**Mobile EV charging robot**

**Who and why**
- City parking authorities want fast charging in car parks whose mains supply can't feed fixed chargers.
- An attendant walks beside the robot with a radio remote, brings it to a parked car and plugs it in by hand.
- They buy by tender. Standard connectors, proven ratings and repair by local electricians count.

**What it must do**
- Store 65 kWh and charge at 60 kW DC, 200 to 750 V, 150 A at most.
- Hold full power until empty in air of 35 °C.
- Plug into cars to GB/T 20234.3, up to 4 m away.
- Refill from a GB/T 20234.3 DC gun, or within 5 h from 380 V, 32 A AC (GB/T 20234.2).
- Show its state and take commands from a standing person.

**Moving about**
- At least 4.5 km/h on the level.
- Climb 15 % ramps. If power or radio is lost, stop and stay put there, also in the wet.
- Turn round within a circle of 4 m.
- Keep all wheels on a floor that is 25 mm out of flat.

**Limits**
- At most 800 mm wide, 1,250 mm high, and 1,700 mm long with the gun stowed.
- At most 950 kg, for car-park lifts.
- Outdoor use, IP54.
- Gas from a failing cell must not collect among live parts or blow at the person at the gun.

**Making and cost**
- 300 a year.
- A middle-priced product: cost matters, but not before safety.
- The maker is a sheet-metal and machining shop. Hard tooling pays only for pieces needed by the thousand, and there is no foundry.

# The design

**What the ramp asks for**

I plan for 800 kg, so each wheel carries 1,962 N. A 15 % ramp pulls back with 800 × 9.81 × 0.148 = 1,160 N. With 2 % rolling drag and wheels of 188 mm radius, that is 248 N m at the driven axle. For kerbs and drains I take three times the static load.

**Two layers of cells**

Lithium iron phosphate suits a machine that stands among cars. Sixty-six cells of 3.2 V and 314 Ah give 66.3 kWh.

One layer would keep the weight low, but it doesn't fit. Four rows with their posts and cover need about 880 mm of width. Three rows of 22 are 22 × 73 = 1,606 mm long before end plates and gun. So there are two packs of 33 cells, one above the other, each three rows of eleven. The body comes to 700 × 1,130 × 1,100 mm. The price is a centre of gravity that I estimate at 0.6 m, over a wheelbase of 570 mm.

**A low-voltage string and two converters**

All 66 cells in series give 211 V. A 750 V string would need 235 smaller cells, each with its welds and voltage tap, and a converter as well, since cars ask for anything from 200 V up. Two bought 30 kW modules of 75 A each do that work. The packs then deliver 60,000 / 211 = 284 A plus losses, or about 355 A near empty, through 120 mm² cable and two 400 A fuses. A 20 kW rectifier refills them from AC.

**Four wheels, two of them steered**

Skid steering would save the front axle. But dragging the tyres sideways takes about 0.7 × 7,848 N × 0.285 m = 1,570 N m of yaw, or some 1,000 N m at the wheels. The drive peaks at 344. So the front wheels steer and the rear axle drives.

The bought transaxle has a 1.5 kW motor and 40:1 gears: 4.8 × 40 × 0.9 = 172 N m rated, 344 peak. The ramp's 248 N m lies between, so a climb is short-time duty. At 75 rpm the robot does 5.3 km/h.

**Steering torque**

The pins stand 72 mm inboard of the tyres' middles, so an unbraked wheel rolls round its pin and only its contact patch scrubs: 0.7 × 1,962 × 0.025 = 34 N m. At full lock the linkage leaves levers of 38 mm on the inner wheel and 79 mm on the outer. Together they need 1,330 N at the rack. On a pinion of 20 mm radius that is 27 N m, against the worm servo's 41 rated and 80 peak. With the front brakes set, each wheel adds 80 / 0.188 × 0.072 = 31 N m before its brake slips. That makes about 50 N m at the pinion, which the peak covers.

The steering arms lean in by 17 degrees, which turns the inner wheel 29 degrees and the outer 22. The worm holds the angle without a brake.

A wheel's load bends its kingpin joint with 1,962 × 0.072 = 141 N m. Bushes 38 mm apart take 3.7 kN each, or 28 MPa at three times the load. A thrust bearing carries the weight.

**Brakes that need no power**

The motor's spring brake gives 6 × 40 = 240 N m against the ramp's 219. Facing downhill, though, the rear axle carries only about a third of the weight and would need a grip of 0.44. Two front brakes of 80 N m bring that down to about 0.15. All three hold 240 + 160 = 400 N m.

A motor brake of 12 N m would stop the robot sooner, but could tip it in reverse. At 90 % gear efficiency the tyres would see (480 / 0.9 + 160) / 0.188 = 3,690 N, or 0.47 of the weight, and about 0.47 is where it tips.

**Frame and springs**

Tubes of 40 × 60 × 3 in S235 form the ladder, under a 4 mm deck. With all the weight at the ladder's ends, 205 mm beyond the springs, a rail sees 58 MPa at its largest holes, or 175 at three times the load.

Both axles are solid, on four bonded rubber springs with radius arms. On a floor 25 mm out of flat, each spring and arm bush gives 25 / 1,168 × 130 = 2.8 mm. At about 1,130 N/mm for both, that shifts 1,400 N between the wheels of an axle, less than the 1,962 N they carry. Single-wheel suspension would add joints for no gain at walking pace.

**Heat and rain**

Cells cooled by air would need rain-proof ducts between the rows. Liquid plates under them let each pack be sealed; a 1.2 kW chiller hangs below the deck.

The converters do breathe outside air. It crosses a sealed duct from one side grille to the other, through filter mats and baffles. At 0.12 m³/s and 3 kW of loss it warms by about 21 K. Five exhaust fans overcome the filters.

**Where a cell's gas goes**

The pack's 1.5 mm lid begins to yield at 193 × 1.5² / (0.474 × 544²) = 0.0031 MPa, or 3.1 kPa. A usual burst disc of 10 kPa would open too late. Each pack therefore has a valve of 44 mm bore that snaps open at 2 kPa. It leads into a welded steel flue, which passes the cabinet and blows forward under the deck, away from the gun.

**Skin, screen and cable end**

At 300 a year, laser, punch and brake make the skin. Each side panel includes both of its round corners, so all upright seams lie on the ends, and four screws free it. The raised fascia has curves that a brake can't make and is vacuum formed, then routed. Its face leans back 9.5 degrees toward a standing reader. Lamp lenses and covers, 1,200 of each a year, and the cell links, nearly 20,000, earn tools. Axle and steering pieces are sawn, turned, milled or laser cut.

The 5 m gun cable is 27 mm thick. Two turns lie side by side in a hanger gap of 55 mm, and a clamp behind the gland takes its pull.

**Cables, assembly and service**

The power cables of the packs' outer poles, the inlets and the gun rise at the rear; most signal leads and the coolant hoses keep to the front. Leads for the underside pass a sealed slot in the deck.

The frame is welded and coated first. Springs, skirts, front axle, belly tray and transaxle follow. The packs slide in from the front to their stops, then come shelves, switchgear, end panels, cap and sides. Taking off one side panel exposes the service disconnect, which splits the string between the packs.

**Check against the brief**

- Energy and power: met by rating, 66.3 kWh and 60 kW. Below 400 V the 150 A limit sets the power.
- Full power at 35 °C: to be tested, after the cells' heat and the fuses' derating at 355 A are worked out.
- Connectors: met by the gun and both inlets. Reach of 4 m: met with 5 m of cable.
- AC refill in 5 h: met, 66.3 / 20 = 3.3 h plus losses.
- Use by a standing person: to be tested.
- Speed: met, 5.3 km/h against 4.5.
- 15 % ramp: met at peak torque, 344 N m against 248, with the screen end first. Backwards, the driven axle needs a grip of 0.5, which a wet ramp may not give, so the manual must forbid that. Motor heat on long ramps is to be tested.
- Stopping and holding without power: holds by calculation with all wheels down; wet stops are to be tested. If a rear wheel lifts, the differential frees the motor brake, and the front brakes' 160 N m are too little. They must be stronger, or the arm bushes softer.
- Turning circle: met, about 3.5 m over the body, against 4.
- Uneven floor: met by calculation on the level, to be tested. On the ramp the upper wheels carry only 1,330 N each, so one can lift until the arm bushes are made softer.
- Size: met, 700 wide, or about 785 with the front wheels at full lock, 1,100 high, about 1,470 long with gun and hanging cable; the limits are 800, 1,250 and 1,700.
- Mass: 800 kg estimated against 950, to be weighed.
- IP54: to be tested.
- Cell gas: kept from cabinet and gun, but the flue ends inside the skirts and blows along under the 48 V drivers and the chopper. Its mouth must move below the skirts' edge; flow and pressure need a runaway test on a pack.
- 300 a year: the processes suit it. Cost: not costed.

Weak spots: all brakes together can put 0.27 of the weight on the tyres, and in reverse about 0.47 tips the robot. Gear friction eats into that margin, so reversing stops need a test. At 90 % efficiency it comes to (240 / 0.9 + 160) / 0.188 = 2,270 N, or 0.29. The price of the small motor brake is a longer stop: from full speed down the ramp, about 0.9 m once the brakes bite. Screen end first, that takes a grip of 0.8 at the rear; at 0.4, in the wet, it is about 1.7 m.

There is no obstacle sensor; safety rests on the attendant, who must hold the run key. He can't see a child behind the body, so the manual and a label on the remote must tell him to walk beside the leading end, where he has the whole path in view. The hazard stays open until each end has a safety scanner that stops the drive in time.

design.py (build123d, millimetres) builds the pieces and their assembly, and ends with product, the parts list, where each made piece names the folder of its shop programs. Its other words: bodies: what moves as one, the first standing still; joins: how the copies of a body hold; joints: a tree, each at 0 in the pose drawn; stops: copies that meet at the end of a range; loops: pins that close a linkage; couples: gears, screws, belts and cables; followers: pushed along until they touch; rolls: how it runs on the floor; springs: their two ends; cables: drawn only; order: each copy with the way it comes from, and how far; show: about six seconds of the product at work; along: threaded on before the wire is fixed; yearly: how many are made in a year; spec: the ratings, loads, sizes and flows of such a product; drives: what moves each axis. Part 1 of 7:

FILE: design.py
"""Mobile EV charging robot: 65 kWh of LFP cells and a 60 kW DC charger on a steered four-wheel chassis."""

import math
from itertools import accumulate

from build123d import *


# ---- Body ----
WIDTH, LENGTH, HEIGHT = 700, 1130, 1100
CORNER_R = 65
SKIRT_Z, BELT_Z, CAP_Z = 110, 385, 1003
SEAM_X, SEAM = 265, 1  # the upright seams of both ends, and the gap of every seam
SKIN = 1.5
EDGE_BREAK = 0.3  # brushed onto the cut edges of the large sheets that a hand meets
PANEL_Z, PANEL_H = BELT_Z + SEAM / 2, CAP_Z - BELT_Z - SEAM
DIMPLE_Y, DIMPLE_ZS, DIMPLE_D, DIMPLE_H = 442, (460, 935), 18, 5
GRILLE_Z, GRILLE_D, GRILLE_PITCH, GRILLE_COUNT = 893, 7.5, (13, 11.2), (52, 12)
TRAY, TRAY_Z, TRAY_SCREW_Y, TRAY_SCREW_Z, MAT_T = (164, 724, 33), 905, 250, 862, 23.5  # the filter trays, and the mat as the panel holds it in them
TRAY_SLOT, TRAY_SLOT_Z, TRAY_PITCH, TRAY_COUNT, BAFFLE_H, BAFFLE_SLOT = (84, 11), 930, 25, 28, 10, 136
BOW, BOW_WALL, BOW_R, BOW_YS, LIP_SEAL, LIP_SQUEEZE = 20, 2, 3, (-200, 110), (3, 9), 0.45  # under the roof and behind the cap's seam
DECK_SPONGE, SEAM_SEAL, GASKET_T, GASKET_W, PLUG_HOLE, LAMP_LEAD = (5, 12), (10, 12), 3, 8, 10, 4  # the cabinet's seals, before they are squeezed
FOOT_X, FOOT_ZS, FOOT_TOP, WEB_SHORT = 340, (470, 595, 930), 962, 50  # the end panels' feet on the posts
BAY_ZS, BAY_SCREW_ZS = (615, 880), (680, 780)  # the front corners hold the service disconnect and the header tank
LUG_T, LUG_ZS, LUG_SCREW_Z = 3, (968, 1060), 982
SKIRT_T, EDGE_TUBE, EDGE_WALL, EDGE_LEG = 2, 20, 2, 30  # a welded tube gives the skirt its round lower edge
ARCH_R, ARCH_Z, ARCH_TIP = 196, 189, 36  # the arches touch the belt line; the slivers beside that point are cut back
INFILL_Z, INFILL_R, INFILL_RETURN, INFILL_LEAN = 207, 8, 22, 5
BRACKET_T, BRACKET_W, BRACKET_L, BRACKET_TIP, BRACKET_DEPTHS, BRACKET_X, BRACKET_HOLES = 4, 32, 92, 15, (170, 105), 194, (64, 82)
LAMP_X, LAMP_Z, LAMP_RS, LAMP_BRIDGE, LAMP_PLAY = 264, 280, (41, 51, 65), 2, 0.3
LENS_T, LENS_R, LENS_DRAFT, LENS_BOSS, LAMP_BOARD_R, LAMP_BOARD_EDGE = 2, 70, 1, (7, 9), 56, 4
LAMP_SCREWS = [(-30, -35), (-30, 35)]
LAMP_COVER_R, LAMP_COVER_H, LAMP_COVER_EDGE = 66, 28, 2.5

# ---- Screen end ----
FASCIA_W, FASCIA_ZS, FASCIA_T, FASCIA_DRAFT = 438, (470, 956), 3.5, 17
FASCIA_Z = sum(FASCIA_ZS) / 2
FASCIA_CORNER_R, FASCIA_EDGE_R, FASCIA_ROOT_R, NOSE_R = 50, 9, 12, 16
ROOT_ROOM, FOOT_ROOM = 3.4, 0.8  # the blend at the fascia's root runs in under the panel's edge
NOSE_Z, NOSE_OUT, FACE_LEAN = 621, 79, 9.5
FASCIA_GASKET, FASCIA_GASKET_W = (458, 506), 6
FASCIA_FLANGE, SURROUND_T, FASCIA_STUDS = (514, 548), 2, [(x, v) for x in (-246, 246) for v in (-230, 0, 230)]
WINDOW, WINDOW_Z, WINDOW_R, WINDOW_LAP, BLACK_T = (318, 256), 790, 25, 11, 5
SLOTS, SLOT_H = [(573, 270), (537, 282), (501, 292)], 9  # height over the floor, length
SPLASH, SPLASH_UP = (320, 116, 10), 77  # behind the slots
DISPLAY, DISPLAY_Z, DISPLAY_ACTIVE = (182, 122), 765, (154, 86)
BUTTON_X, BUTTON_RISE, BUTTON_HOLE, BUTTON_COLLAR, START_STROKE, STOP_STROKE = 128, 6, 22.3, 8, 3, 6
START_DIMPLE = (8, 0.6)

# ---- Cable end; x as seen from outside ----
HANGER, HANGER_Z, HANGER_R, HANGER_T, HANGER_EDGE_R = (350, 118), 956, 25, 10, 3
HANGER_GAP, HANGER_SHEET, SADDLE_W, SADDLE_ZS, SADDLE_R = 55, 2, 344, (900, 976), 70
HANGER_SCREWS = [(-145, -41), (145, -41), (-110, 6), (110, 6)]
BAR, BAR_DROP, BAR_T, BAR_R, BAR_LEDGE = (243, 20), 18, 3, 3, 3
FLAP_W, FLAP_ZS = 273, (770, 870)
FLAP_T, FLAP_EAR, FLAP_LIP, FLAP_LOBE, FLAP_RANGE = 2, 15, 12, 30, (-1.2, 105)
PIVOT_Z, PIVOT_IN, PIVOT_HOLE, STAY_SLOT, STAY_R, STAY_ANGLE = 861, 9, 4.2, 4.4, 14, 8  # a pin in an arc of each ear stops the flap
DETENT, DETENT_BALL, DETENT_STROKE, DETENT_GAP, DETENT_HOLE, DETENT_R = (6, 14), 3.5, 1, 0.2, 2.8, 26  # a ball plunger in each ear holds the flap open, 0.53 N m in all
INLET_BOX, INLET_BOX_T, INLET_X, INLET_SCREWS = (279, 114, 42), 2, 62, 36
INLET_Z = FLAP_ZS[0] - SEAM - INLET_BOX_T + INLET_BOX[1] / 2  # the box's lower wall is level with the opening's sill, so rain runs out under the flap
CATCH, CATCH_DROP, CATCH_OUT, CATCH_STROKE, CATCH_TUBE = (10, 40), 40, 2.5, (-1.8, 14), 14  # drill-in push latch
INLET_DROP, INLET_HOLES = 10, (71, 57)  # GB/T 20234.3 DC inlet, GB/T 20234.2 AC inlet; a gun's lifted latch passes under the open flap
INLET_FLANGE, INLET_BACK, INLET_ROOF, INLET_MOUTH, OUTLET_ZS, OUTLET_X, AC_CABLE = 9, 52, 40, 56, (-21.5, -43), 16, 16  # their angled backs send all cables upward: power in front, earth and signals behind
DOCK_X, DOCK_Z, HOLSTER_D, HOLSTER_OUT, GLAND_HOLE = 120, 700, 72, 40, 40.2
BACKING, BACKING_T, HOLSTER_SCREWS, HOLSTER_FLANGE = (380, 104), 2, 38, 5
HOLSTER_BACK, NOSE_IN, DOCK_SWITCH, DOCK_PIN, DOCK_PIN_AT, DOCK_STROKE = 20, 10, (28, 16, 18), (4, 20), -29.7, (-2, 3)  # the rim of the docked gun holds the switch's plunger in
GUN_NOSE, GUN_TAIL, GUN_RAKE, LATCH_PIVOT = 63, (-103, 191), 25, (40, 95)  # up from the nose's axis, out from the panel
GUN_CABLE, LATCH_LIFT = 27, 5
CORE_AT = (5.5, 7.4)  # the power cores lie side by side, earth above them, signals, A+ and A- below: 22 across, in a sheath of 2.5
CLAMP, CLAMP_INSERT, CLAMP_PLATE_T, CLAMP_SCREWS = (86, 30, 64.5), 38, 3, [(-33, 0), (33, 0)]  # DIN 3015-1, group 6: it takes pull and twist off the gland
CLAMP_IN, CLAMP_FLANGE, SHEATH_IN = 33.5, 51, 52  # behind the panel's face: the clamp's middle, the end of its flange and the end of the cable's sheath

# ---- Wheels ----
AXLE_Y, TRACK, TYRE_R, TYRE_W, TYRE_SHOULDER = 285, 584, 188, 76, 26
RIM_R, RIM_W, RIM_LIP_R = 127, 52, 122.5
COVER_T, COVER_FLAT_R, COVER_OUT, COVER_CONE, COVER_DEPTH, COVER_BARB = 1, 80, 40, 13, 35, 0.6
HOOK_HOLE, HOOK_R = 8, 113  # a hook pulls the cover off
WHEEL_FACE, WHEEL_DISC, WHEEL_DISH, WHEEL_PCD, WHEEL_PILOT = 4, 6, (104, 8), 100, 60  # wheel seat 4 x M12 on 100

# ---- Frame ----
DECK_Z, DECK_T, DECK_INSET = 400, 4, 5
WEB_Z = DECK_Z + (DECK_SPONGE[1] - DECK_T) / 2  # the top of the sponge that seals the skin to the deck
LADDER, LADDER_WALL, LADDER_R = (40, 60), 3, 5
LADDER_Z = DECK_Z - DECK_T - LADDER[1]
RAIL_X, CROSS_Y, CROSS_X = 130, 490, 340
TUBE, TUBE_WALL, TUBE_R, POST_L, POST_TOP = 30, 3, 4.5, 60, 1000
POST_X, POST_Y = WIDTH / 2 - SKIN - DIMPLE_H - TUBE / 2, DIMPLE_Y + TUBE / 2
POST_IN, POST_END = POST_X - TUBE / 2, POST_Y + POST_L / 2
TIE_Z, TIE_SCREW_X = 946, 250
ANGLE, ANGLE_WALL, ANGLE_L, LEVELS = 40, 4, 960, (644, 884)
OUTER_BOLTS, INNER_BOLTS, SHELF_BOLTS = ([(x, side * y) for x in (-299, 299) for side in (-1, 1)] for y in (415, 380, 320))  # the levels take them in turn, so a driver passes the free hole of the rail above
HOLD_DOWN, LIFT_HOLES, PACK_STOP = OUTER_BOLTS + INNER_BOLTS, [(x, y) for x in (-302, 302) for y in (-240, 240)], (30, 14, 8)  # M8 eye bolts hoist a pack onto the lift table; from there it is pushed to its stops
DECK_SLOT, DECK_SLOT_Y, DECK_SEAL = (300, 32), -538, (320, 40, 3)
SUPPLY_Y, SUPPLY_XS, SIGNAL_Y, SIGNAL_XS, CHILLER_PORTS = DECK_SLOT_Y - 9, (-16, -4, 8, 20), DECK_SLOT_Y + 3, (32, 85, 100, 120), (-70, -40)
SPRING, SPRING_PLATES, SPRING_TOP, SPRING_BOLTS = (60, 110), (16, 8), (80, 170), (42, 72)
PAD_T, BUMP = 12, 10  # after this much bump, at 7 kN, the radius arm's walls meet the spring's head
RADIUS_W, RADIUS_T, RADIUS_BACK, RADIUS_PIVOT, RADIUS_NOSE = 76, 4, 59, (195, 40), 20  # the pivot lies toward the robot's end, above the seat
HANGER_BELOW, EYE, EYE_LEAD, ARM_BUSH, BUSH_PRESS = 30, (48, 56), 0.8, (10, 40, 68), 0.1  # bush: bore, outside, inner sleeve's length

# ---- Front axle and steering ----
KINGPIN_X, KINGPIN_D, KINGPIN_HEAD, KINGPIN_THREAD = 220, 20, (30, 6), (16, 26)
BEAM, BEAM_WALL, BEAM_R, BEAM_CAP, BEAM_CLEAR, SLEEVE_D = (40, 80), 4, 6, 6, 47, 14
BEAM_END = KINGPIN_X - BEAM_CLEAR - BEAM_CAP
FORK_T, FORK_W, FORK_NOSE, FORK_ROOT = 12, 56, 22, 140
SEAT_Z = TYRE_R + BEAM[1] / 2 + FORK_T
KNUCKLE_D, KNUCKLE_L, THRUST_H, ARM_T, END_PLAY = 100, 44, 10, 10, 0.3
SHIM = (20, 28, 2)  # picked from 0.5 to 3.5 for each welded fork: one sets the knuckle's end play, one lets the nut nip the fork by no more than 0.1
KNUCKLE_TOP, KNUCKLE_BOTTOM = BEAM[1] / 2 - SHIM[2] - THRUST_H, ARM_T + END_PLAY - BEAM[1] / 2
KINGPIN_BUSH, RACK_BUSH, PINION_BUSH = (20, 23, 20), (25, 32, 20), (15, 17, 15)  # bore, outside, length
SPINDLE_D, SEAL_D, SEAL_LIP, SPINDLE_THREAD = 25, 30, 0.9, 20
SPINDLE_STEPS = (32, 78, 96)  # from the kingpin: bearing shoulder, start of the thread, end
HUB_BORE, HUB_BEARING, HUB_CUP, HUB_D, HUB_FLANGE, HUB_ENDS, HUB_SHOULDERS = 47, 15, 11.5, 58, (124, 12), (-48, 10), (-25, -7)
HUB_FLATS, BRAKE, BRAKE_DISC, BRAKE_SCREWS = (54, 36), (200, 30), (164, 17, 8), 65  # flats: across, long; disc: diameter, place, thickness
CARRIER, CARRIER_T, CARRIER_WINDOW, CARRIER_SINK = 152, 8, (63, 120), 13.5
CARRIER_SCREWS = [(u, v) for u in (-14, 14) for v in (-41, 41)]
RELEASE_AT, RELEASE_PIN, RELEASE_L, RELEASE_TURN = 88, (10, 12), 55, 60  # an eccentric that holds a brake off once it is past centre
RELEASE_SWITCH, RELEASE_SWITCH_AT = (12, 20, 8), 19  # beside each eccentric; it opens as soon as that turns
TOW_EYE, TOW_HOLE, TOW_R = (-45, -83), 26, 24
ARM_L, ARM_LEAN, ARM_ROOT, ARM_SCREWS, ARM_EYE = 80, 17, 56, 15.5, 15
ARM_TIP = (-ARM_L * math.sin(math.radians(ARM_LEAN)), ARM_L * math.cos(math.radians(ARM_LEAN)))
TIE_ROD, BALL_W, BALL_SPACER, INNER_LOCK, STOP_PAST, STOP_Y = 72, 14, 2, 29, 2, 10
RACK_Y, RACK_Z, RACK_PIN = ARM_TIP[1] - AXLE_Y, TYRE_R + KNUCKLE_BOTTOM, KINGPIN_X + ARM_TIP[0] - TIE_ROD
RACK_D, RACK_L, RACK_FLAT, RACK_GAPS = 25, 276, 30, 15
MODULE, PINION_TEETH, PINION_W, PINION_BORE, BACKLASH, KEY = 2, 20, 22, 18, 0.1, (6, 20, 3.5, 2.8)  # key: width, length, depth in shaft and in hub
PINION_R = MODULE * PINION_TEETH / 2
PINION_OFF = RACK_D / 2 - MODULE + PINION_R
HOUSING_W, HOUSING_BACK, HOUSING_ZS, HOUSING_SPIGOT, HOUSING_POCKET = 68, 68, (-26.3, 46.7), (40, 10), 48
HOUSING_FRONT = BEAM[0] / 2 - AXLE_Y - RACK_Y
HOUSING_BOLTS = [(x, z) for x in (-20, 20) for z in (6, 32)]
GEARBOX_SCREWS, GEARBOX_H = 27, 88
TOOTH_RELIEF, RACK_BUSH_PRESS, RACK_BUSH_PLAY, RACK_LEAD = (22, 3.5), 0.05, 0.04, 0.5  # relief: diameter, offset; it frees 57 degrees each way, and the teeth take 50
YOKE, YOKE_FIT, YOKE_BACK, YOKE_LIFT = (18, 26.5), 0.05, 36, 0.1  # its back lies this far from the rack's axis, and the plug is set 0.1 behind it
YOKE_SPRING, YOKE_POCKET, YOKE_PLUG, YOKE_THREAD = (6.3, 12.5, 19), 13, (20, 1.5, 12), 23  # spring: bore, outside, fitted length, at 250 N; plug: thread, pitch, length
BELLOWS_END, BELLOWS_RS, BELLOWS_FOLDS, BELLOWS_WALL = 106, (15, 25), 6, 2  # the folds are 130 long laid flat, and span 22 to 84
CUFF_GROOVE, CLIP, CLIP_BITE = (23.5, 8), (6, 0.6), 0.4  # groove in the rack: diameter, width

# ---- Rear axle and belly ----
MOTOR_AT, MOTOR_D = (158, -17), 130  # behind the axle, under the radius arm
BELLY, BELLY_Y, BELLY_Z, BELLY_T, BELLY_LIP, BELLY_FLANGE, BELLY_SCREW = (490, 240), 52, 80, 2, 70, 26, 135
BELLY_SLOT, HOSE_Z, HOSE_D = (200, 30), 306, 16
AUX_BATTERY, AUX_BATTERY_X, STRAP_W, STRAP_T, STRAP_FOOT = (98, 151, 98), 180, 40, 2, 20
AUX_POST, AUX_POSTS, AUX_FORK = (12, 12), [(-29, -55), (-29, 55)], 70  # plus and minus, and how far over the case their lead forks

# ---- Battery packs ----
CELL, CELL_POSTS, POST_PAD, PLUS_COLLAR = (174, 71.7, 204), 123, (30, 3), (36, 36, 1)  # prismatic 314 Ah cell, sorted to 0.2 in thickness
CELL_PAD, PAD_GAP = (170, 196, 2), 1.3  # each stack is pressed to length with about 3 kN; the pads take up its tolerance, and 0.7 of swelling a cell
ROW_CELLS, ROW_XS, CELL_PITCH = 11, (-180, 0, 180), CELL[1] + PAD_GAP
ROW_L = ROW_CELLS * CELL_PITCH + PAD_GAP
END_PLATE, END_PLATE_R, END_VOID, END_VOIDS = (174, 20, 198), 4, (13, 12, 17), 8
END_BOLT_X, END_SLOT, END_BOLT_L, END_WASHER = 75, (11, 7), 210, (16, 1.6)
BAND, BAND_ZS = (30, 0.8), (25, 155)  # the two hoops of a module yield at 72 kN; aged cells push with 30
LINK, LINK_HOLE, SENSE_W, SENSE_T, VENT, THERMAL_T = (100, 40, 3), 5, 70, 1, (34, 20), 1
COLD_W, COLD_L, COLD_EAR, COLD_T, FLOOR_T, COLD_R = 620, 944, (60, 32), 12, 2, 10
CHANNEL, CHANNEL_XS, CHANNEL_TURN, PORT_Y, PORT_D = (30, 4), (-225, -135, -45, 45, 135, 225), 335, -484, 13.157  # ports G1/4
PACK_TOP, ELBOW_REACH, ELBOW_Z, FERRULE = FLOOR_T + COLD_T, 32, 18, (19, 16)
PACK_COVER, PACK_SHEET, PACK_FLANGE, FLANGE_T = (547, 905, 216.5), 1.5, 18, 4
LINER, LID_PAD = (535, 893, 1), (15, 640, 12)  # a lid that is leant on sinks 1 mm onto the pads, and its liner stays 6 above the links
PACK_SCREWS = [(x, y) for x in (-284, 284) for y in (-440, *range(-300, 301, 120), 440)] + [(x, y) for x in range(-180, 181, 120) for y in (-463, 463)]
PACK_RING, HATCH_RING = ((553, 911), 9, 3, 4, 2.3), ((112, 50), 6, 2, 2.7, 1.5)  # O-rings: middle line, its corner radius, cord, groove's width and depth
HATCH, HATCH_T, HATCH_AT, HATCH_WINDOW = (144, 82), 4, (195, 170), (104, 42)
HATCH_STUDS = [(x, y) for x in (-62, 0, 62) for y in (-31, 31)]
POLE_AT, POLE_HOLE, SIGNAL_AT, SIGNAL_HOLE, VENT_OUT, SIGNAL_OUT, SIGNAL_NECK = 30, 24.3, -35, 16.3, 6, 28, 25  # along the hatch
POLE_OUT, POLE_NECK, POLE_IN, POLE_THREAD, POLE_WASHER, PALM, BARRIER = 62, 32, 11, 14, (8.4, 16, 1.6), (40, 30, 3), (60, 68, 1)
POLE_BODY, POLE_SLEEVE, POLE_SPLAY = 38, 28, 28  # the front plugs are splayed, so that their cables loop widely
MONITOR, MONITOR_Z, MONITOR_SCREW, MONITOR_GAP, PCB = (104, 56), 102, 45, 3, 1.6
MONITOR_HOLES, TAP_PLUG, CHAIN_PLUG = [(-MONITOR_SCREW, 0), (MONITOR_SCREW, 0)], (0, 22.5), (43, -15)

# ---- Emergency degassing ----
FLUE_X, VALVE_Z, VALVE_BORE, VALVE_FLANGE, VALVE_STUDS = -50, 60, 44, (84, 4), 34  # a valve in each pack's rear wall, this high over the cold plate
VALVE_SEAT, POPPET, POPPET_STEM, POPPET_LIFT = 10, (50, 3), 4, 10
VALVE_RING = (54, 2, 2.7, 1.5)  # O-ring: middle diameter, cord, groove's width and depth
FLUE, FLUE_WALL, FLUE_R, FLUE_ZS, FLUE_PLAY = (80, 30), 2, 3, (300, 758), 0.5
FLUE_Y = CROSS_Y + (LADDER[0] + FLUE[1]) / 2  # it lies against the rear cross member
FLUE_PORT, FLUE_MOUTH, FLUE_MOUTH_R, SOCKET_D = 56, (64, 32), 10, 70
FLUE_GASKET, FLUE_SQUEEZE = (58, 78, 10), 3  # bore, outside, thickness; a pack at its stops presses it onto the socket
SOCKET_L = FLUE_Y - (FLUE[1] + PACK_COVER[1]) / 2 - VALVE_FLANGE[1] - FLUE_GASKET[2] + FLUE_SQUEEZE

# ---- Power electronics and controls ----
SHELF_T, SHELF_LIP, LOWER_SHELF, UPPER_SHELF = 2, 20, (623, 712), (623, 944)
DUCT_H, DUCT_PORT, FAN_LEAD_AT = 88, (-232, 40), (-232, -416)  # the lower shelf's walls lead the air through the modules, from +x; the leads enter by the port
WALL_SEAL, TOP_SEAL, GAP_SEAL, MIDDLE_SEAL, DAM_X = (620, 8, 6), (20, 702, 8), (20, 80, 3), (20, 80, 6), 140  # sponge on the duct's walls; over and beside the modules it parts intake from exhaust
DUCT_GASKET, DUCT_GASKET_W = (88, 704), 6
FAN, FAN_HUB, FAN_BORE, FAN_SCREWS, FAN_PILOT = (80, 38), 40, 76, 35.75, 4.2  # 80 mm fan, holes 71.5 apart
FAN_X, FAN_YS, FAN_Z, FAN_FLANGE, FAN_PLATE_ZS = -290.5, (-203, -17, 147, 227.5, 308), 43, 19.5, (20, 66)  # the gaps leave room for the hoods and the rectifier's window
LOWER_TOP, UPPER_TOP = LEVELS[1] + SHELF_T, TIE_Z + TUBE + SHELF_T
DC_MODULE, DC_MODULE_X, DC_MODULE_Y, DC_FEET, DC_LEDGE = (430, 350, 84), 20, 177, (223, 160), 26
DC_HOOD, DC_HOOD_AT, DC_HOOD_T, DC_STUD, DC_STUDS = (60, 78, 36), (246, -110), 2, (18, 22), [(-12, -25), (12, 25)]  # the studs under a hood
UNIT_FOOT, UNIT_EAR = 5, 16
AIR_HOOD_L, AIR_HOOD_FOOT, AIR_WINDOW, AIR_WINDOW_X, RECTIFIER_BLOCK = 67, 18, (40, 200), 269, ((100, 220), 36, (17, 77))  # the rectifier breathes the duct's air through the shelf
SWITCH_BOX, SWITCH_BOX_Y, SWITCH_T, LID_T, LID_LIP, LID_SCREW_Y = (490, 268, 110), 296, 2, 1.5, 20, 80
LANES, LANE_PITCH, FUSE_Y, FUSE_STUDS, FUSE_FEET, CONTACTOR_STUDS, CONTACTOR_FEET = 6, 80, 355, 35, 52, 13.5, 37
LANE_XS = [(k - (LANES - 1) / 2) * LANE_PITCH for k in range(LANES)]
CONTACTOR_Y = FUSE_Y - FUSE_STUDS - LANE_PITCH - CONTACTOR_STUDS
TERMINAL_H, STUD_L, BUS_BAR, LID_RISE = 62, 24, (104, 20, 8), 2 * LID_T
GROMMET_HOLE, GROMMET_BORE, GROMMET_Z = 28, 21, 73.6
CORE = {35: 11, 50: 14, 70: 16, 120: 20}  # a power cable's section and its diameter; the insulation bears 125 C
LUG_CHEEK, LUG_REACH, LUG_SIZES = 3, 33, {35: (18, 12, 3), 50: (20, 14, 3), 70: (20, 16, 3), 120: (20, 20, 6)}  # section: palm's width, barrel, palm's thickness
LUG_SECTIONS = (120, 50, 50, 120, 35, 35, 120, 70, 120, 70, 35, 35)  # lane by lane, at the rear and at the front
RING_SIZES = {6: (6.4, 1, 6, 20), 16: (6.4, 2, 7.5, 24)}  # section: hole, palm, barrel, reach
TAP_TAG, TAP_HOLDER, TAP_REACH, TAP_DROP = (14, 1), (14, 46), 30, 36  # a fuse holder that hangs on a stud by its tag; its lead leaves low down
TIE_HOLES = (-150, -90, 150)  # the rear tie takes an earth screw in each: gun, AC inlet, DC inlet
CONTROL_PLATE, CONTROL_Z, CONTROL_LIP = (380, 260), 846, 15
CONTROL_NOTCH = (100, 26)  # leaves the upper pack's signal plug free
DISCONNECT_POLES, DISCONNECT_SHROUD, DISCONNECT_BRACKET, DISCONNECT_EDGE = 22, (26, 24), (-75, 86), 26
TANK, TANK_CAP, TANK_CAP_AT, TANK_PORTS = (90, 56, 106), (40, 14), (-22, 0), [(-26, -5), (25, -15)]
CONTROLLER, CONTROLLER_AT, CONTROLLER_INSET, CONTROLLER_MIDDLE, STANDOFF = (220, 110), (-65, 37), 5, 36, (4.2, 8)
PIN_PITCH, PLUG_ROOM, PLUG_ROW, PLUG_H, LAMP_PLUGS = 2.5, {1: 5.5, -1: 9}, 45, 7, [(-14, -24), (-14, 24)]  # JST XH
HEAVY_PLUG, HEAVY_PLUG_H = "supply", 11  # JST VH, 10 A: its ground returns the current of all controls and the auxiliary battery's charge
PLUG_ROWS = {  # the sockets along the controller's upper and lower edge, and their pins
    1: {"modules": 3, "light bar": 2, "holster": 4, "refill": 6, "converters": 3, "traction": 4, "switch box": 11, "feedback": 7, "supply": 4, "fire": 3, "remote": 8},
    -1: {"start": 2, "link": 4, "display": 4, "drives": 7, "battery": 2, "rear lamps": 2, "front lamps": 2, "interlock": 2, "packs": 2, "stop": 6},
}
PLUG_EDGES = {side: [0, *accumulate(pins * PIN_PITCH + PLUG_ROOM[side] for pins in row.values())] for side, row in PLUG_ROWS.items()}
CONTROLLER_PLUGS = {name: ((edges[k] + edges[k + 1] - edges[-1]) / 2, side * PLUG_ROW) for side, edges in PLUG_EDGES.items() for k, name in enumerate(PLUG_ROWS[side])}

# ---- Standard fasteners: pitch, clearance hole, hexagon across flats ----
PITCH = {3: 0.5, 4: 0.7, 5: 0.8, 6: 1, 8: 1.25, 10: 1.5, 12: 1.75, 16: 2}
CLEAR = {3: 3.4, 4: 4.5, 5: 5.5, 6: 6.6, 8: 9, 10: 11, 12: 13.5}
CLINCH, RIVET_NUT = {4: (5.4, 7.9, 2), 5: (6.4, 8.7, 2), 6: (8.7, 11, 4)}, {6: (9, 11), 8: (11, 14)}  # hole, body and height; hole and length as set
STUD_HOLE = 5  # M5 clinch stud
TAB_H = 11  # 6.3 mm blade terminal
HEXAGON, HEX_HEAD, WASHER_T = {5: 8, 8: 13, 10: 16, 12: 18, 16: 24}, {8: 5.3, 10: 6.4, 12: 7.5}, 3

UP, DOWN = (Align.CENTER, Align.CENTER, Align.MIN), (Align.CENTER, Align.CENTER, Align.MAX)
RIGHT, LEFT, FORE, AFT, UNDER = Rot(0, 90, 0), Rot(0, -90, 0), Rot(90, 0, 0), Rot(-90, 0, 0), Rot(180, 0, 0)  # where a piece's +z points
HALF_TURNS = [Rot(0, 0, 0), Rot(0, 0, 180)]


def square(half):
    return [(x, y) for x in (-half, half) for y in (-half, half)]


def steering(angle):
    """Rack travel and tie rod's swing when the right knuckle is turned by angle."""
    lean = math.radians(ARM_LEAN + angle)
    swing = math.asin((ARM_L * math.cos(lean) - ARM_TIP[1]) / TIE_ROD)
    return KINGPIN_X - ARM_L * math.sin(lean) - TIE_ROD * math.cos(swing) - RACK_PIN, math.degrees(swing)


RACK_TRAVEL = -steering(INNER_LOCK)[0]
OUTER_STOP = next(angle for angle in range(INNER_LOCK) if steering(-angle)[0] > -steering(INNER_LOCK + STOP_PAST)[0])
PINION_TURN = math.degrees(RACK_TRAVEL / PINION_R)

# ---- Frames of the sub-assemblies ----
SIDES = [turn * Pos(WIDTH / 2, 0, PANEL_Z) for turn in HALF_TURNS]
ENDS = [turn * Pos(0, -LENGTH / 2, 0) for turn in HALF_TURNS]
FRONT, REAR = ENDS
FASCIA = FRONT * Pos(0, SKIN, FASCIA_Z) * FORE
FASCIA_FOOT = FASCIA * Pos(0, FASCIA_ZS[0] - FASCIA_Z, 0) * Rot(math.degrees(math.atan2(NOSE_OUT, NOSE_Z - FASCIA_ZS[0])), 0, 0)
FACE_OUT = NOSE_OUT - (DISPLAY_Z - NOSE_Z) * math.tan(math.radians(FACE_LEAN))
FACE = FASCIA * Pos(0, DISPLAY_Z - FASCIA_Z, FACE_OUT) * Rot(-FACE_LEAN, 0, 0) * Pos(0, 0, -FASCIA_T)
HANGER_FACE = REAR * Pos(0, -HANGER_GAP, HANGER_Z) * FORE
INLET_FLOOR = REAR * Pos(0, SKIN + INLET_BOX[2], INLET_Z) * FORE
DOCK, GLAND = REAR * Pos(DOCK_X, 0, DOCK_Z) * FORE, REAR * Pos(-DOCK_X, 0, DOCK_Z) * FORE
BACKING_AT = REAR * Pos(0, SKIN + BACKING_T, DOCK_Z) * FORE
CLAMP_SEAT = Pos(-DOCK_X - CLAMP[2] / 2, 0, SKIN + BACKING_T - CLAMP_IN) * RIGHT * Rot(0, 0, 90)  # on the backing plate's flange
LAMPS = [end * Pos(side * LAMP_X, SKIRT_T, LAMP_Z) * AFT * turn for end in ENDS for side, turn in zip((1, -1), HALF_TURNS)]
BRACKETS = [end * Pos(x, SKIRT_T, LADDER_Z) for end in ENDS for x in (-BRACKET_X, BRACKET_X)]
INFILLS = [turn * Pos(WIDTH / 2, 0, BELT_Z - SEAM / 2) * Rot(0, INFILL_LEAN, 0) for turn in HALF_TURNS]
INFILL_IN = WIDTH / 2 - (BELT_Z - SEAM / 2 - LADDER_Z) * math.tan(math.radians(INFILL_LEAN)) - SKIRT_T / math.cos(math.radians(INFILL_LEAN))
INFILL_BRACKETS = [turn * Rot(0, 0, 90) * Pos(0, -INFILL_IN, LADDER_Z) for turn in HALF_TURNS]
CORNERS = [(1, -1), (-1, -1), (1, 1), (-1, 1)]  # front and rear, +x first
WHEELS = [Pos(sx * TRACK / 2, sy * AXLE_Y, TYRE_R) * (RIGHT if sx > 0 else LEFT) for sx, sy in CORNERS]
SPRINGS = [Pos(sx * RAIL_X, sy * AXLE_Y, SEAT_Z + RADIUS_T) * HALF_TURNS[sy < 0] for sx, sy in CORNERS]
SPRING_H = LADDER_Z - PAD_T - SEAT_Z - RADIUS_T
PIVOTS = [Pos(sx * RAIL_X, sy * (AXLE_Y + RADIUS_PIVOT[0]), SEAT_Z + RADIUS_PIVOT[1]) * (RIGHT if sx > 0 else LEFT) for sx, sy in CORNERS]
TRAYS = [turn * Pos(POST_IN, 0, TRAY_Z) * RIGHT for turn in HALF_TURNS]
FRONT_AXLE, REAR_AXLE = Pos(0, -AXLE_Y, TYRE_R), Pos(0, AXLE_Y, TYRE_R)
KNUCKLES = [FRONT_AXLE * turn * Pos(KINGPIN_X, 0, 0) for turn in HALF_TURNS]
CARRIERS = [knuckle * Pos(KNUCKLE_L / 2, 0, 0) * RIGHT for knuckle in KNUCKLES]
BRAKES = [carrier * Pos(0, 0, CARRIER_T) for carrier in CARRIERS]
RACK = Pos(0, RACK_Y, RACK_Z)
PINION = RACK * Pos(0, PINION_OFF, 0)
ROD_PINS = [RACK * turn * Pos(x, 0, 0) for turn in HALF_TURNS for x in (RACK_PIN, RACK_PIN + TIE_ROD)]
BELLY_FLOOR = Pos(0, BELLY_Y, BELLY_Z + BELLY_T)
PACKS = [Pos(0, 0, DECK_Z), Pos(0, 0, LEVELS[0])]
# Both packs hold the same block of modules, cover and hatches, whose monitor end is minus. The lower block is turned end for end on its cold plate:
# rear 0 V, lower pack, front 105.6 V, service disconnect, front, upper pack, rear 211.2 V.
BLOCKS = [pack * turn for pack, turn in zip(PACKS, HALF_TURNS[::-1])]
ROWS = [cells * Pos(x, 0, PACK_TOP) for cells in BLOCKS for x in ROW_XS]
CELL_YS = [(k - (ROW_CELLS - 1) / 2) * CELL_PITCH for k in range(ROW_CELLS)]
LINK_Z = THERMAL_T + CELL[2] + POST_PAD[1]
MONITORS = [row * Pos(0, -ROW_L / 2 - END_PLATE[1], MONITOR_Z) * FORE for row in ROWS]
SWITCH_FLOOR = Pos(0, 0, UPPER_TOP + SWITCH_T)
CONTROLS = Pos(0, -POST_Y - TUBE / 2 - SHELF_T, CONTROL_Z) * FORE
DISCONNECT = Pos(260, -PACK_COVER[1] / 2 - HATCH_T - POLE_OUT, (DECK_Z + LEVELS[0]) / 2 + PACK_TOP + HATCH_AT[1]) * Plane.YZ.location  # midway between the packs' front poles
TANK_AT = Pos(-270, -POST_END - UNIT_FOOT - TANK[1] / 2, 746)

# Bought units that stand on two ears: length, width, height, place on what carries them
UPPER_UNITS = {
    "Rectifier": (458, 218, 84, Pos(0, -125)),
    "Traction converter": (220, 130, 70, Pos(-140, -330)),
    "Control converter": (140, 80, 50, Pos(130, -295)),
    "Fire module": (150, 56, 56, Pos(170, -395)),
    "Smoke detector": (70, 70, 40, Pos(25, -388) * Rot(0, 0, 90)),
    "Insulation monitor": (90, 50, 35, Pos(110, 90)),
    "Precharge unit": (80, 40, 35, Pos(-90, 104)),
    "Branch fuse box": (130, 60, 62, Pos(-80, 45)),
    "Gun supply": (80, 44, 35, Pos(205, 82) * Rot(0, 0, 90)),
    "Refill link unit": (100, 44, 30, Pos(-272, 350) * Rot(0, 0, 90)),
    "Remote receiver": (56, 50, 30, Pos(255, -302) * Rot(0, 0, 90)),
}
CONTROL_UNITS = {"Charge link unit": (100, 60, 30, Pos(-115, -85)), "Router": (90, 60, 28, Pos(25, -85)), "Safety relay": (90, 70, 24, Pos(118, 67))}
BAY_UNITS = {"Service disconnect": (110, 50, 60, Rot(0, 0, 90))}
DECK_UNITS = {"Traction driver": (144, 120, 50, Pos(0, 290) * UNDER), "Steering driver": (110, 80, 35, Pos(0, -230) * UNDER), "Brake chopper": (180, 60, 45, Pos(-75, -75) * Rot(0, 0, 90) * UNDER)}
BELLY_UNITS = {"Chiller": (196, 340, 240, Pos(-55, 0) * Rot(0, 0, 90))}
UNITS = UPPER_UNITS | CONTROL_UNITS | BAY_UNITS | DECK_UNITS | BELLY_UNITS


def ears(name):
    length, width = UNITS[name][:2]
    return [(side * (length + UNIT_EAR) / 2, y) for side in (-1, 1) for y in ((-width / 3, width / 3) if width > 150 else (0,))]


def ear_places(units):
    return [units[name][3] * Pos(*ear, UNIT_FOOT) for name in units for ear in ears(name)]


def plan(places):
    return [(place.position.X, place.position.Y) for place in places]


LANE_FEET = [(x, y + side * reach) for x in LANE_XS for y, reach in ((FUSE_Y, FUSE_FEET), (CONTACTOR_Y, CONTACTOR_FEET)) for side in (-1, 1)]
DC_SCREWS = [(DC_MODULE_X + sx * DC_FEET[0], side * DC_MODULE_Y + sy * DC_FEET[1]) for side in (-1, 1) for sx, sy in CORNERS]
SHELF_HOLES = [(DC_MODULE_X + side * DC_HOOD_AT[0] + x, DC_MODULE_Y + DC_HOOD_AT[1] + y) for side in (-1, 1) for x, y in DC_STUDS]
DUCT_IN, DUCT_HOLE = LOWER_SHELF[1] / 2 - SHELF_T, Pos(DUCT_PORT[0], -LOWER_SHELF[1] / 2, DUCT_PORT[1]) * FORE
FAN_WALL, FAN_SEATS = Pos(FAN_X, 0, LOWER_TOP), [Pos(0, y, FAN_Z) * RIGHT for y in FAN_YS]
FAN_HOLES = [seat * Pos(*at) for seat in FAN_SEATS for at in square(FAN_SCREWS)[1:3]]
FAN_PLATE_HOLES = [Pos(8 - FAN_FLANGE, side * DUCT_IN, z) * way for side, way in ((-1, FORE), (1, AFT)) for z in FAN_PLATE_ZS]
BRIDGED = [BUS_BAR[2] * (k < 4) for k in range(LANES)]  # packs and DC inlet share a bar for each pole
SWITCH_HOLES = [Pos(x, SWITCH_BOX[1] / 2, GROMMET_Z) * AFT for x in LANE_XS] + [Pos(x, -SWITCH_BOX[1] / 2, z) * FORE for x, z in [*zip(LANE_XS, (GROMMET_Z + rise for rise in BRIDGED)), *[(k * LANE_PITCH, 30) for k in (-2, -1, 0, 2)]]]
LID_SCREWS = [Pos(side * SWITCH_BOX[0] / 2, y, SWITCH_BOX[2] - LID_LIP / 2 - 2) * way for side, way in ((1, RIGHT), (-1, LEFT)) for y in (-LID_SCREW_Y, LID_SCREW_Y)]
CONTROLLER_HOLES = [(sx * (CONTROLLER[0] / 2 - CONTROLLER_INSET), sy * (CONTROLLER[1] / 2 - CONTROLLER_INSET)) for sx, sy in CORNERS] + square(CONTROLLER_MIDDLE)
STRAP_SCREWS = [(0, side * (AUX_BATTERY[1] / 2 + STRAP_T + STRAP_FOOT - 9)) for side in (-1, 1)]
RECTIFIER = UNITS["Rectifier"][3]
AIR_HOODS = [RECTIFIER * turn * Pos(UNITS["Rectifier"][0] / 2, 0) for turn in HALF_TURNS]
AIR_HOOD_Y, AIR_HOOD_H = UNITS["Rectifier"][1] / 2 + 0.5, UNITS["Rectifier"][2]
AIR_HOOD_SCREWS = [(AIR_HOOD_L / 2, side * (AIR_HOOD_Y + SKIN + AIR_HOOD_FOOT / 2)) for side in (-1, 1)]
AIR_HOOD_SEATS = [hood * Pos(*at, SKIN) for hood in AIR_HOODS for at in AIR_HOOD_SCREWS]
BELLY_NUTS, CONTROL_NUTS = plan(ear_places(BELLY_UNITS)) + [(AUX_BATTERY_X + x, y) for x, y in STRAP_SCREWS], plan(ear_places(CONTROL_UNITS))
SHELF_NUTS = plan(ear_places(UPPER_UNITS) + AIR_HOOD_SEATS) + LANE_FEET
INLET_FIXINGS = [(side * INLET_X + x, y - INLET_DROP) for side in (1, -1) for x, y in square(INLET_SCREWS)]
WHEEL_BOLTS = [Rot(0, 0, 90 * k) * Pos(WHEEL_PCD / 2, 0, 0) for k in range(4)]


# ---- Features that many pieces share ----
def outline(points, radii=None, plane=Plane.XY):
    """A polygon whose corners are rounded by radii, a dictionary of corner number and radius."""
    with BuildSketch(plane) as sketch:
        Polygon(*points, align=None)
        for k, r in (radii or {}).items():
            fillet(sketch.vertices().sort_by_distance(points[k])[0], r)
    return sketch.sketch


def strip(points, t, r, plane=Plane.XY):
    """The section of a bent sheet: one face runs through points, the metal lies to their left, r is the inner radius."""
    near = [Vector(p) for p in points]
    ways = [(b - a).normalized() for a, b in zip(near, near[1:])]
    lefts = [Vector(-w.Y, w.X) for w in ways]
    far = [p + (a + b) * (t / (1 + a.dot(b))) for p, a, b in zip(near, lefts[:1] + lefts, lefts + lefts[-1:])]
    radii = {}
    for k, (a, b) in enumerate(zip(ways, ways[1:]), 1):
        radii[k], radii[2 * len(near) - 1 - k] = (r + t, r) if a.cross(b).Z > 0 else (r, r + t)
    return outline([(p.X, p.Y) for p in near + far[::-1]], radii, plane)


def turn_profile(points, radii=None, mode=Mode.ADD):
    """Revolves a half section of (radius, height) about z."""
    revolve(outline(points, radii, Plane.XZ), Axis.Z, mode=mode)


def holes(places, d, depth):
    """Holes that go down from each place."""
    with Locations(*places):
        Cylinder(d / 2, depth, align=DOWN, mode=Mode.SUBTRACT)


def core_hole(d, depth):
    """Diameter and depth of the drill for a blind thread."""
    return round(d - PITCH[d] + 0.01, 1), depth + 2 * PITCH[d]


def blind_threads(places, d, depth):
    holes(places, d, depth)
    holes(places, *core_hole(d, depth))


def at_height(points, z):
    return [(x, y, z) for x, y in points]


def block(xs, ys, zs, mode=Mode.ADD):
    with Locations((sum(xs) / 2, sum(ys) / 2, sum(zs) / 2)):
        Box(*(abs(b - a) for a, b in (xs, ys, zs)), mode=mode)


def boss(places, d, h):
    with Locations(*places):
        Cylinder(d / 2, h, align=UP)


def rounded(size, r, plane=Plane.XY, at=(0, 0)):
    with BuildSketch(plane) as sketch:
        with Locations(at):
            RectangleRounded(*size, r)
    return sketch.sketch


def hexagon(across, z=0):
    with BuildSketch(Plane.XY.offset(z)) as sketch:
        RegularPolygon(across / 2, 6, major_radius=False)
    return sketch.sketch


def ring_groove(ring, z):
    size, r, _, width, depth = ring
    with BuildSketch(Plane.XY.offset(z)) as sketch:
        for side, mode in ((1, Mode.ADD), (-1, Mode.SUBTRACT)):
            RectangleRounded(size[0] + side * width, size[1] + side * width, r + side * width / 2, mode=mode)
    return sketch.sketch


def box_section(size, wall, r, plane):
    with BuildSketch(plane) as sketch:
        RectangleRounded(*size, r)
        RectangleRounded(size[0] - 2 * wall, size[1] - 2 * wall, r - wall, mode=Mode.SUBTRACT)
    return sketch.sketch


def channel(width, height, t, plane=Plane.XZ):
    """A U that stands on z = 0, by its outside sizes."""
    return strip([(-width / 2, height), (-width / 2, 0), (width / 2, 0), (width / 2, height)], t, t, plane)


def pan(size, t):
    """A folded box by its outside sizes. The corners are relieved at the floor and closed above it."""
    width, length, height = size
    extrude(channel(width, height, t, Plane.XZ), length / 2 - 3 * t, both=True)
    extrude(channel(length, height, t, Plane.YZ), width / 2 - 3 * t, both=True)
    for side in (-1, 1):
        block((side * width / 2, side * (width / 2 - t)), (t + 0.2 - length / 2, length / 2 - t - 0.2), (3 * t, height))
        block((t + 0.2 - width / 2, width / 2 - t - 0.2), (side * length / 2, side * (length / 2 - t)), (3 * t, height))


def break_edges(sheet, t, size, welded=()):
    """Chamfers the cut edges on both faces of a sheet of thickness t, all but welded ones and the ends of relief slits; size 0 leaves them as cut."""
    if size:
        cut = [face for face in sheet.faces() if 2 * face.area < t * sum(edge.length for edge in face.edges())]
        rims = [edge for face in cut for edge in face.edges() if edge.length > t + size and edge not in welded]
        chamfer([edge for face in sheet.faces() if face not in cut for edge in face.edges() if edge in rims], size)


# ---- Skin ----
def grille_holes():
    (across, up), (columns, rows) = GRILLE_PITCH, GRILLE_COUNT
    return [(((columns - 0.5) / 2 - c - r % 2 / 2) * across, GRILLE_Z - PANEL_Z + (r - (rows - 1) / 2) * up) for r in range(rows) for c in range(columns)]


DIMPLES = [Pos(0, y, z - PANEL_Z) * RIGHT for y in (-DIMPLE_Y, DIMPLE_Y) for z in DIMPLE_ZS]

def make_side_panel(edge=EDGE_BREAK):
    wrap, r = SEAM_X + SEAM / 2 - WIDTH / 2, GRILLE_D / 2
    with BuildPart() as hole:  # of the grille, broken at its outer mouth
        turn_profile([(0, SKIN), (r + edge + SKIN, SKIN), (r, -edge), (r, -2 * SKIN), (0, -2 * SKIN)])
    with BuildPart() as panel:
        extrude(strip([(wrap, -LENGTH / 2), (0, -LENGTH / 2), (0, LENGTH / 2), (wrap, LENGTH / 2)], SKIN, CORNER_R - SKIN), PANEL_H, dir=(0, 0, 1))
        for depth, mode in ((SKIN, Mode.ADD), (0, Mode.SUBTRACT)):
            with Locations(*[place * Pos(0, 0, -depth) for place in DIMPLES]):
                Cone(DIMPLE_D / 2, DIMPLE_D / 2 + DIMPLE_H, DIMPLE_H, align=DOWN, mode=mode)
        holes(DIMPLES, CLEAR[6], 2 * DIMPLE_H)
        break_edges(panel, SKIN, edge)
        with Locations(*[Pos(0, y, z) * RIGHT for y, z in grille_holes()]):
            add(hole.part, mode=Mode.SUBTRACT)
    return panel.part


def make_filter_tray():
    """Open toward the grille, and sealed to the panel; rain that it catches runs out through the lowest holes."""
    with BuildPart() as tray:  # its corners are shut with sealant
        pan(TRAY, SKIN)
        with BuildSketch():
            with Locations((TRAY_Z - TRAY_SLOT_Z, 0)):
                with GridLocations(1, TRAY_PITCH, 1, TRAY_COUNT):
                    SlotOverall(*TRAY_SLOT)
        extrude(amount=SKIN, mode=Mode.SUBTRACT)
        holes([(TRAY_Z - TRAY_SCREW_Z, y, SKIN) for y in (-TRAY_SCREW_Y, TRAY_SCREW_Y)], CLEAR[6], SKIN)
    return tray.part


def make_filter_baffle():
    """Stands on its lips behind the mat. Its slots lie between the tray's, so the air turns twice and drops its spray."""
    with BuildPart() as baffle:
        extrude(channel(TRAY[0] - 4 * SKIN, BAFFLE_H, SKIN), TRAY[1] / 2 - 2 * SKIN, both=True)
        Box(BAFFLE_SLOT, TRAY[1] - 2 * SKIN - 0.6, SKIN, align=UP)
        with BuildSketch():
            with GridLocations(1, TRAY_PITCH, 1, TRAY_COUNT - 1):
                SlotOverall(BAFFLE_SLOT, TRAY_SLOT[1])
        extrude(amount=SKIN, mode=Mode.SUBTRACT)
    return baffle.part


def make_filter_mat():
    with BuildPart() as mat:
        Box(TRAY[0] - 2 * SKIN, TRAY[1] - 2 * SKIN, MAT_T, align=UP)
    return mat.part


def lip_seal(path):
    """Sticks inside the cap band above z = 0; its lip hangs behind the panel, which presses it in. path(inset) gives its line."""
    t, high = LIP_SEAL
    with BuildPart() as seal:
        for inset, way in ((SKIN, high), (SKIN - LIP_SQUEEZE, -high)):
            extrude(strip(path(inset), t, CORNER_R - inset - t), abs(way), dir=(0, 0, way))
    return seal.part


def make_side_seal():
    wrap = SEAM_X + SEAM / 2 - WIDTH / 2
    return lip_seal(lambda inset: [(wrap, inset - LENGTH / 2), (-inset, inset - LENGTH / 2), (-inset, LENGTH / 2 - inset), (wrap, LENGTH / 2 - inset)])


def make_end_seal():
    x = SEAM_X - SEAM / 2 - 2 * SKIN
    return lip_seal(lambda inset: [(-x, inset), (x, inset)])


def make_side_sponge():
    """Sticks inside the side panel; the deck's edge presses into it."""
    (t, high), wrap, y = DECK_SPONGE, SEAM_X + SEAM / 2 - WIDTH / 2, LENGTH / 2 - SKIN
    with BuildPart() as sponge:
        extrude(strip([(wrap, -y), (-SKIN, -y), (-SKIN, y), (wrap, y)], t, CORNER_R - SKIN - t), high, dir=(0, 0, -1))
    return sponge.part


def make_end_sponge():
    (t, high), x = DECK_SPONGE, SEAM_X + SEAM / 2
    with BuildPart() as sponge:
        block((-x, x), (SKIN, SKIN + t), (-high, 0))
    return sponge.part


SEAM_SEAL_L = CAP_Z + SEAM / 2 - LIP_SEAL[1] - WEB_Z


def make_seam_seal():
    """Sticks on an end panel's web at x = 0; the side panel's edge rides up its lip, and presses it in."""
    (wide, deep), t, face = SEAM_SEAL, LIP_SEAL[0], SKIN - LIP_SQUEEZE
    with BuildPart() as seal:
        extrude(outline([(0, face), (wide - t, face), (wide, face + t / 2), (wide, face + t), (t, face + t), (t, deep), (0, deep)]), SEAM_SEAL_L / 2, both=True)
    return seal.part


def make_gasket(size, width):
    """A sponge strip that is stuck on round an opening of this size."""
    with BuildPart() as gasket:
        extrude(box_section((size[0] + 2 * width, size[1] + 2 * width), width, width + 1, Plane.XY), -GASKET_T)
    return gasket.part


def make_soft_strip(size):
    """A length of self-adhesive rubber or sponge, before it is squeezed; it sticks at z = 0."""
    with BuildPart() as length:
        Box(*size, align=UP)
    return length.part


def make_hole_plug(lead=0):
    """A rubber grommet whose skin is whole, or grips a lead; the sheet's outer face is z = 0."""
    r, back = PLUG_HOLE / 2, -SKIN - 2
    with BuildPart() as plug:
        turn_profile([(lead / 2, 2), (lead / 2, 1), (r - 1.5, 1), (r - 1.5, back), (r - 0.3, back), (r + 0.7, -SKIN), (r, -SKIN), (r, 0), (r + 2, 0), (r + 2, 2)], {9: 0.8})
    return plug.part


def end_panel():
    """A hat section that faces -y; its feet lie on the posts."""
    x, foot = SEAM_X - SEAM / 2, LENGTH / 2 - POST_END - SKIN
    with BuildPart() as panel:
        extrude(strip([(-FOOT_X, foot), (-x, foot), (-x, 0), (x, 0), (x, foot), (FOOT_X, foot)], SKIN, SKIN), PANEL_H, dir=(0, 0, 1))
        block((-WIDTH, WIDTH), (WEB_SHORT, LENGTH), (FOOT_TOP - PANEL_Z, PANEL_H), Mode.SUBTRACT)
        for side in (-1, 1):  # beside the deck the sheet stays flat
            block((side * (x - 2 * SKIN), side * WIDTH), (0, LENGTH), (0, WEB_Z - PANEL_Z), Mode.SUBTRACT)
        block((-x, x), (0, SKIN), (0, WEB_Z - SKIN - PANEL_Z))
        holes([Pos(side * POST_X, foot, z - PANEL_Z) * FORE for side in (-1, 1) for z in FOOT_ZS], CLEAR[6], SKIN)
    return panel.part


def make_front_panel(edge=EDGE_BREAK):
    x, (low, high) = FASCIA_W / 2 + ROOT_ROOM, (z - PANEL_Z for z in FASCIA_ZS)
    corners = [(-x, low - FOOT_ROOM), (x, low - FOOT_ROOM), (x, high + ROOT_ROOM), (-x, high + ROOT_ROOM)]
    with BuildPart() as panel:
        add(end_panel())
        extrude(outline(corners, {0: 4, 1: 4, 2: FASCIA_CORNER_R, 3: FASCIA_CORNER_R}, Plane.XZ), 2 * SKIN, both=True, mode=Mode.SUBTRACT)
        block((-WIDTH, WIDTH), (SEAM_SEAL[1], LENGTH), [z - PANEL_Z for z in BAY_ZS], Mode.SUBTRACT)
        break_edges(panel, SKIN, edge)
    return panel.part


def make_rear_panel(edge=EDGE_BREAK):
    low, high = FLAP_ZS[0] - SEAM, PIVOT_Z + PIVOT_IN * math.tan(math.radians(FLAP_RANGE[1] / 2)) + SEAM
    on_face = lambda x, z: Pos(x, 0, z - PANEL_Z) * FORE
    with BuildPart() as panel:
        add(end_panel())
        extrude(rounded((FLAP_W + 3 * SEAM, high - low), 0.5, Plane.XZ, (0, (low + high) / 2 - PANEL_Z)), 2 * SKIN, both=True, mode=Mode.SUBTRACT)
        holes([on_face(DOCK_X, DOCK_Z)], HOLSTER_D + 0.6, SKIN)
        holes([on_face(-DOCK_X, DOCK_Z)], GLAND_HOLE, SKIN)
        holes([on_face(x, HANGER_Z + v) for x, v in [*HANGER_SCREWS, (0, -BAR_DROP)]], PLUG_HOLE, SKIN)  # for the driver and the light bar's lead; rubber plugs shut them
        break_edges(panel, SKIN, edge)
    return panel.part


def make_roof():
    with BuildPart() as roof:  # its welded edge is ground round
        extrude(rounded((WIDTH - 2 * SKIN, LENGTH - 2 * SKIN), CORNER_R - SKIN), SKIN)
    return roof.part


def make_roof_bow():
    with BuildPart() as bow:
        extrude(box_section((BOW, BOW), BOW_WALL, BOW_R, Plane.YZ), WIDTH / 2 - 2 * SKIN, both=True)
    return bow.part


def make_cap_band(edge=EDGE_BREAK):
    """One strip, butt welded behind the hanger."""
    x, y = WIDTH / 2, LENGTH / 2
    with BuildPart() as band:
        extrude(strip([(-0.1, y), (-x, y), (-x, -y), (x, -y), (x, y), (0.1, y)], SKIN, CORNER_R - SKIN), HEIGHT - CAP_Z - SEAM / 2, dir=(0, 0, 1))
        break_edges(band, SKIN, edge, welded=band.edges().filter_by(Axis.Z))
    return band.part


def make_cap_lug():
    inner, edge = -TUBE / 2 + 2, WIDTH / 2 - SKIN - POST_X
    low, step, high = LUG_ZS[0] - LUG_SCREW_Z, CAP_Z + LIP_SEAL[1] + 2 - LUG_SCREW_Z, LUG_ZS[1] - LUG_SCREW_Z
    with BuildPart() as lug:
        extrude(outline([(inner, low), (-inner, low), (-inner, step), (edge, step), (edge, high), (inner, high - TUBE)], {0: 4, 1: 4, 5: 10}), LUG_T, dir=(0, 0, 1))
        holes([(0, 0, LUG_T)], CLEAR[6], LUG_T)
    return lug.part


def lamp_windows(play=0.0):
    """The half disc and half ring of a corner lamp; their straight side faces +x."""
    disc, inner, outer = LAMP_RS
    with BuildSketch() as sketch:
        Circle(outer - play)
        Circle(inner + play, mode=Mode.SUBTRACT)
        Circle(disc - play)
        with Locations((-LAMP_BRIDGE - play, 0)):
            Rectangle(2 * outer, 3 * outer, align=(Align.MIN, Align.CENTER), mode=Mode.SUBTRACT)
    return sketch.sketch


SKIRT_FOOT = SKIRT_Z + EDGE_TUBE / 2
SKIRT_H = BELT_Z - SEAM / 2 - SKIRT_FOOT


def make_skirt_end(edge=EDGE_BREAK):
    with BuildPart() as skirt:
        with BuildSketch():
            Rectangle(2 * SEAM_X - SEAM, SKIRT_H, align=(Align.CENTER, Align.MIN))
            with Locations(*[turn_ * Pos(LAMP_X, side * (LAMP_Z - SKIRT_FOOT)) for side, turn_ in zip((1, -1), HALF_TURNS)]):
                add(lamp_windows(), mode=Mode.SUBTRACT)
        extrude(amount=SKIRT_T)
        break_edges(skirt, SKIRT_T, edge)
    return skirt.part


def make_skirt_corner_right():
    wrap, axle = SEAM_X + SEAM / 2 - WIDTH / 2, LENGTH / 2 - AXLE_Y
    with BuildPart() as corner:
        extrude(strip([(wrap, 0), (0, 0), (0, axle - ARCH_TIP)], SKIRT_T, CORNER_R - SKIRT_T), SKIRT_H, dir=(0, 0, 1))
        holes([Pos(0, axle, ARCH_Z - SKIRT_FOOT) * RIGHT], 2 * ARCH_R, SKIRT_T)
    return corner.part


def make_skirt_corner_left():
    with BuildPart() as corner:
        mirror(make_skirt_corner_right(), Plane.YZ)
    return corner.part


EDGE_INSET = SKIRT_T + EDGE_TUBE / 2


def make_edge_tube():
    x, r = WIDTH / 2 - EDGE_INSET, CORNER_R - EDGE_INSET
    with BuildPart() as tube:
        with BuildLine():
            FilletPolyline((-x, r + EDGE_LEG), (-x, 0), (x, 0), (x, r + EDGE_LEG), radius=r)
        with BuildSketch(Plane((-x, r + EDGE_LEG, 0), z_dir=(0, -1, 0))):
            Circle(EDGE_TUBE / 2)
            Circle(EDGE_TUBE / 2 - EDGE_WALL, mode=Mode.SUBTRACT)
        sweep()
    return tube.part
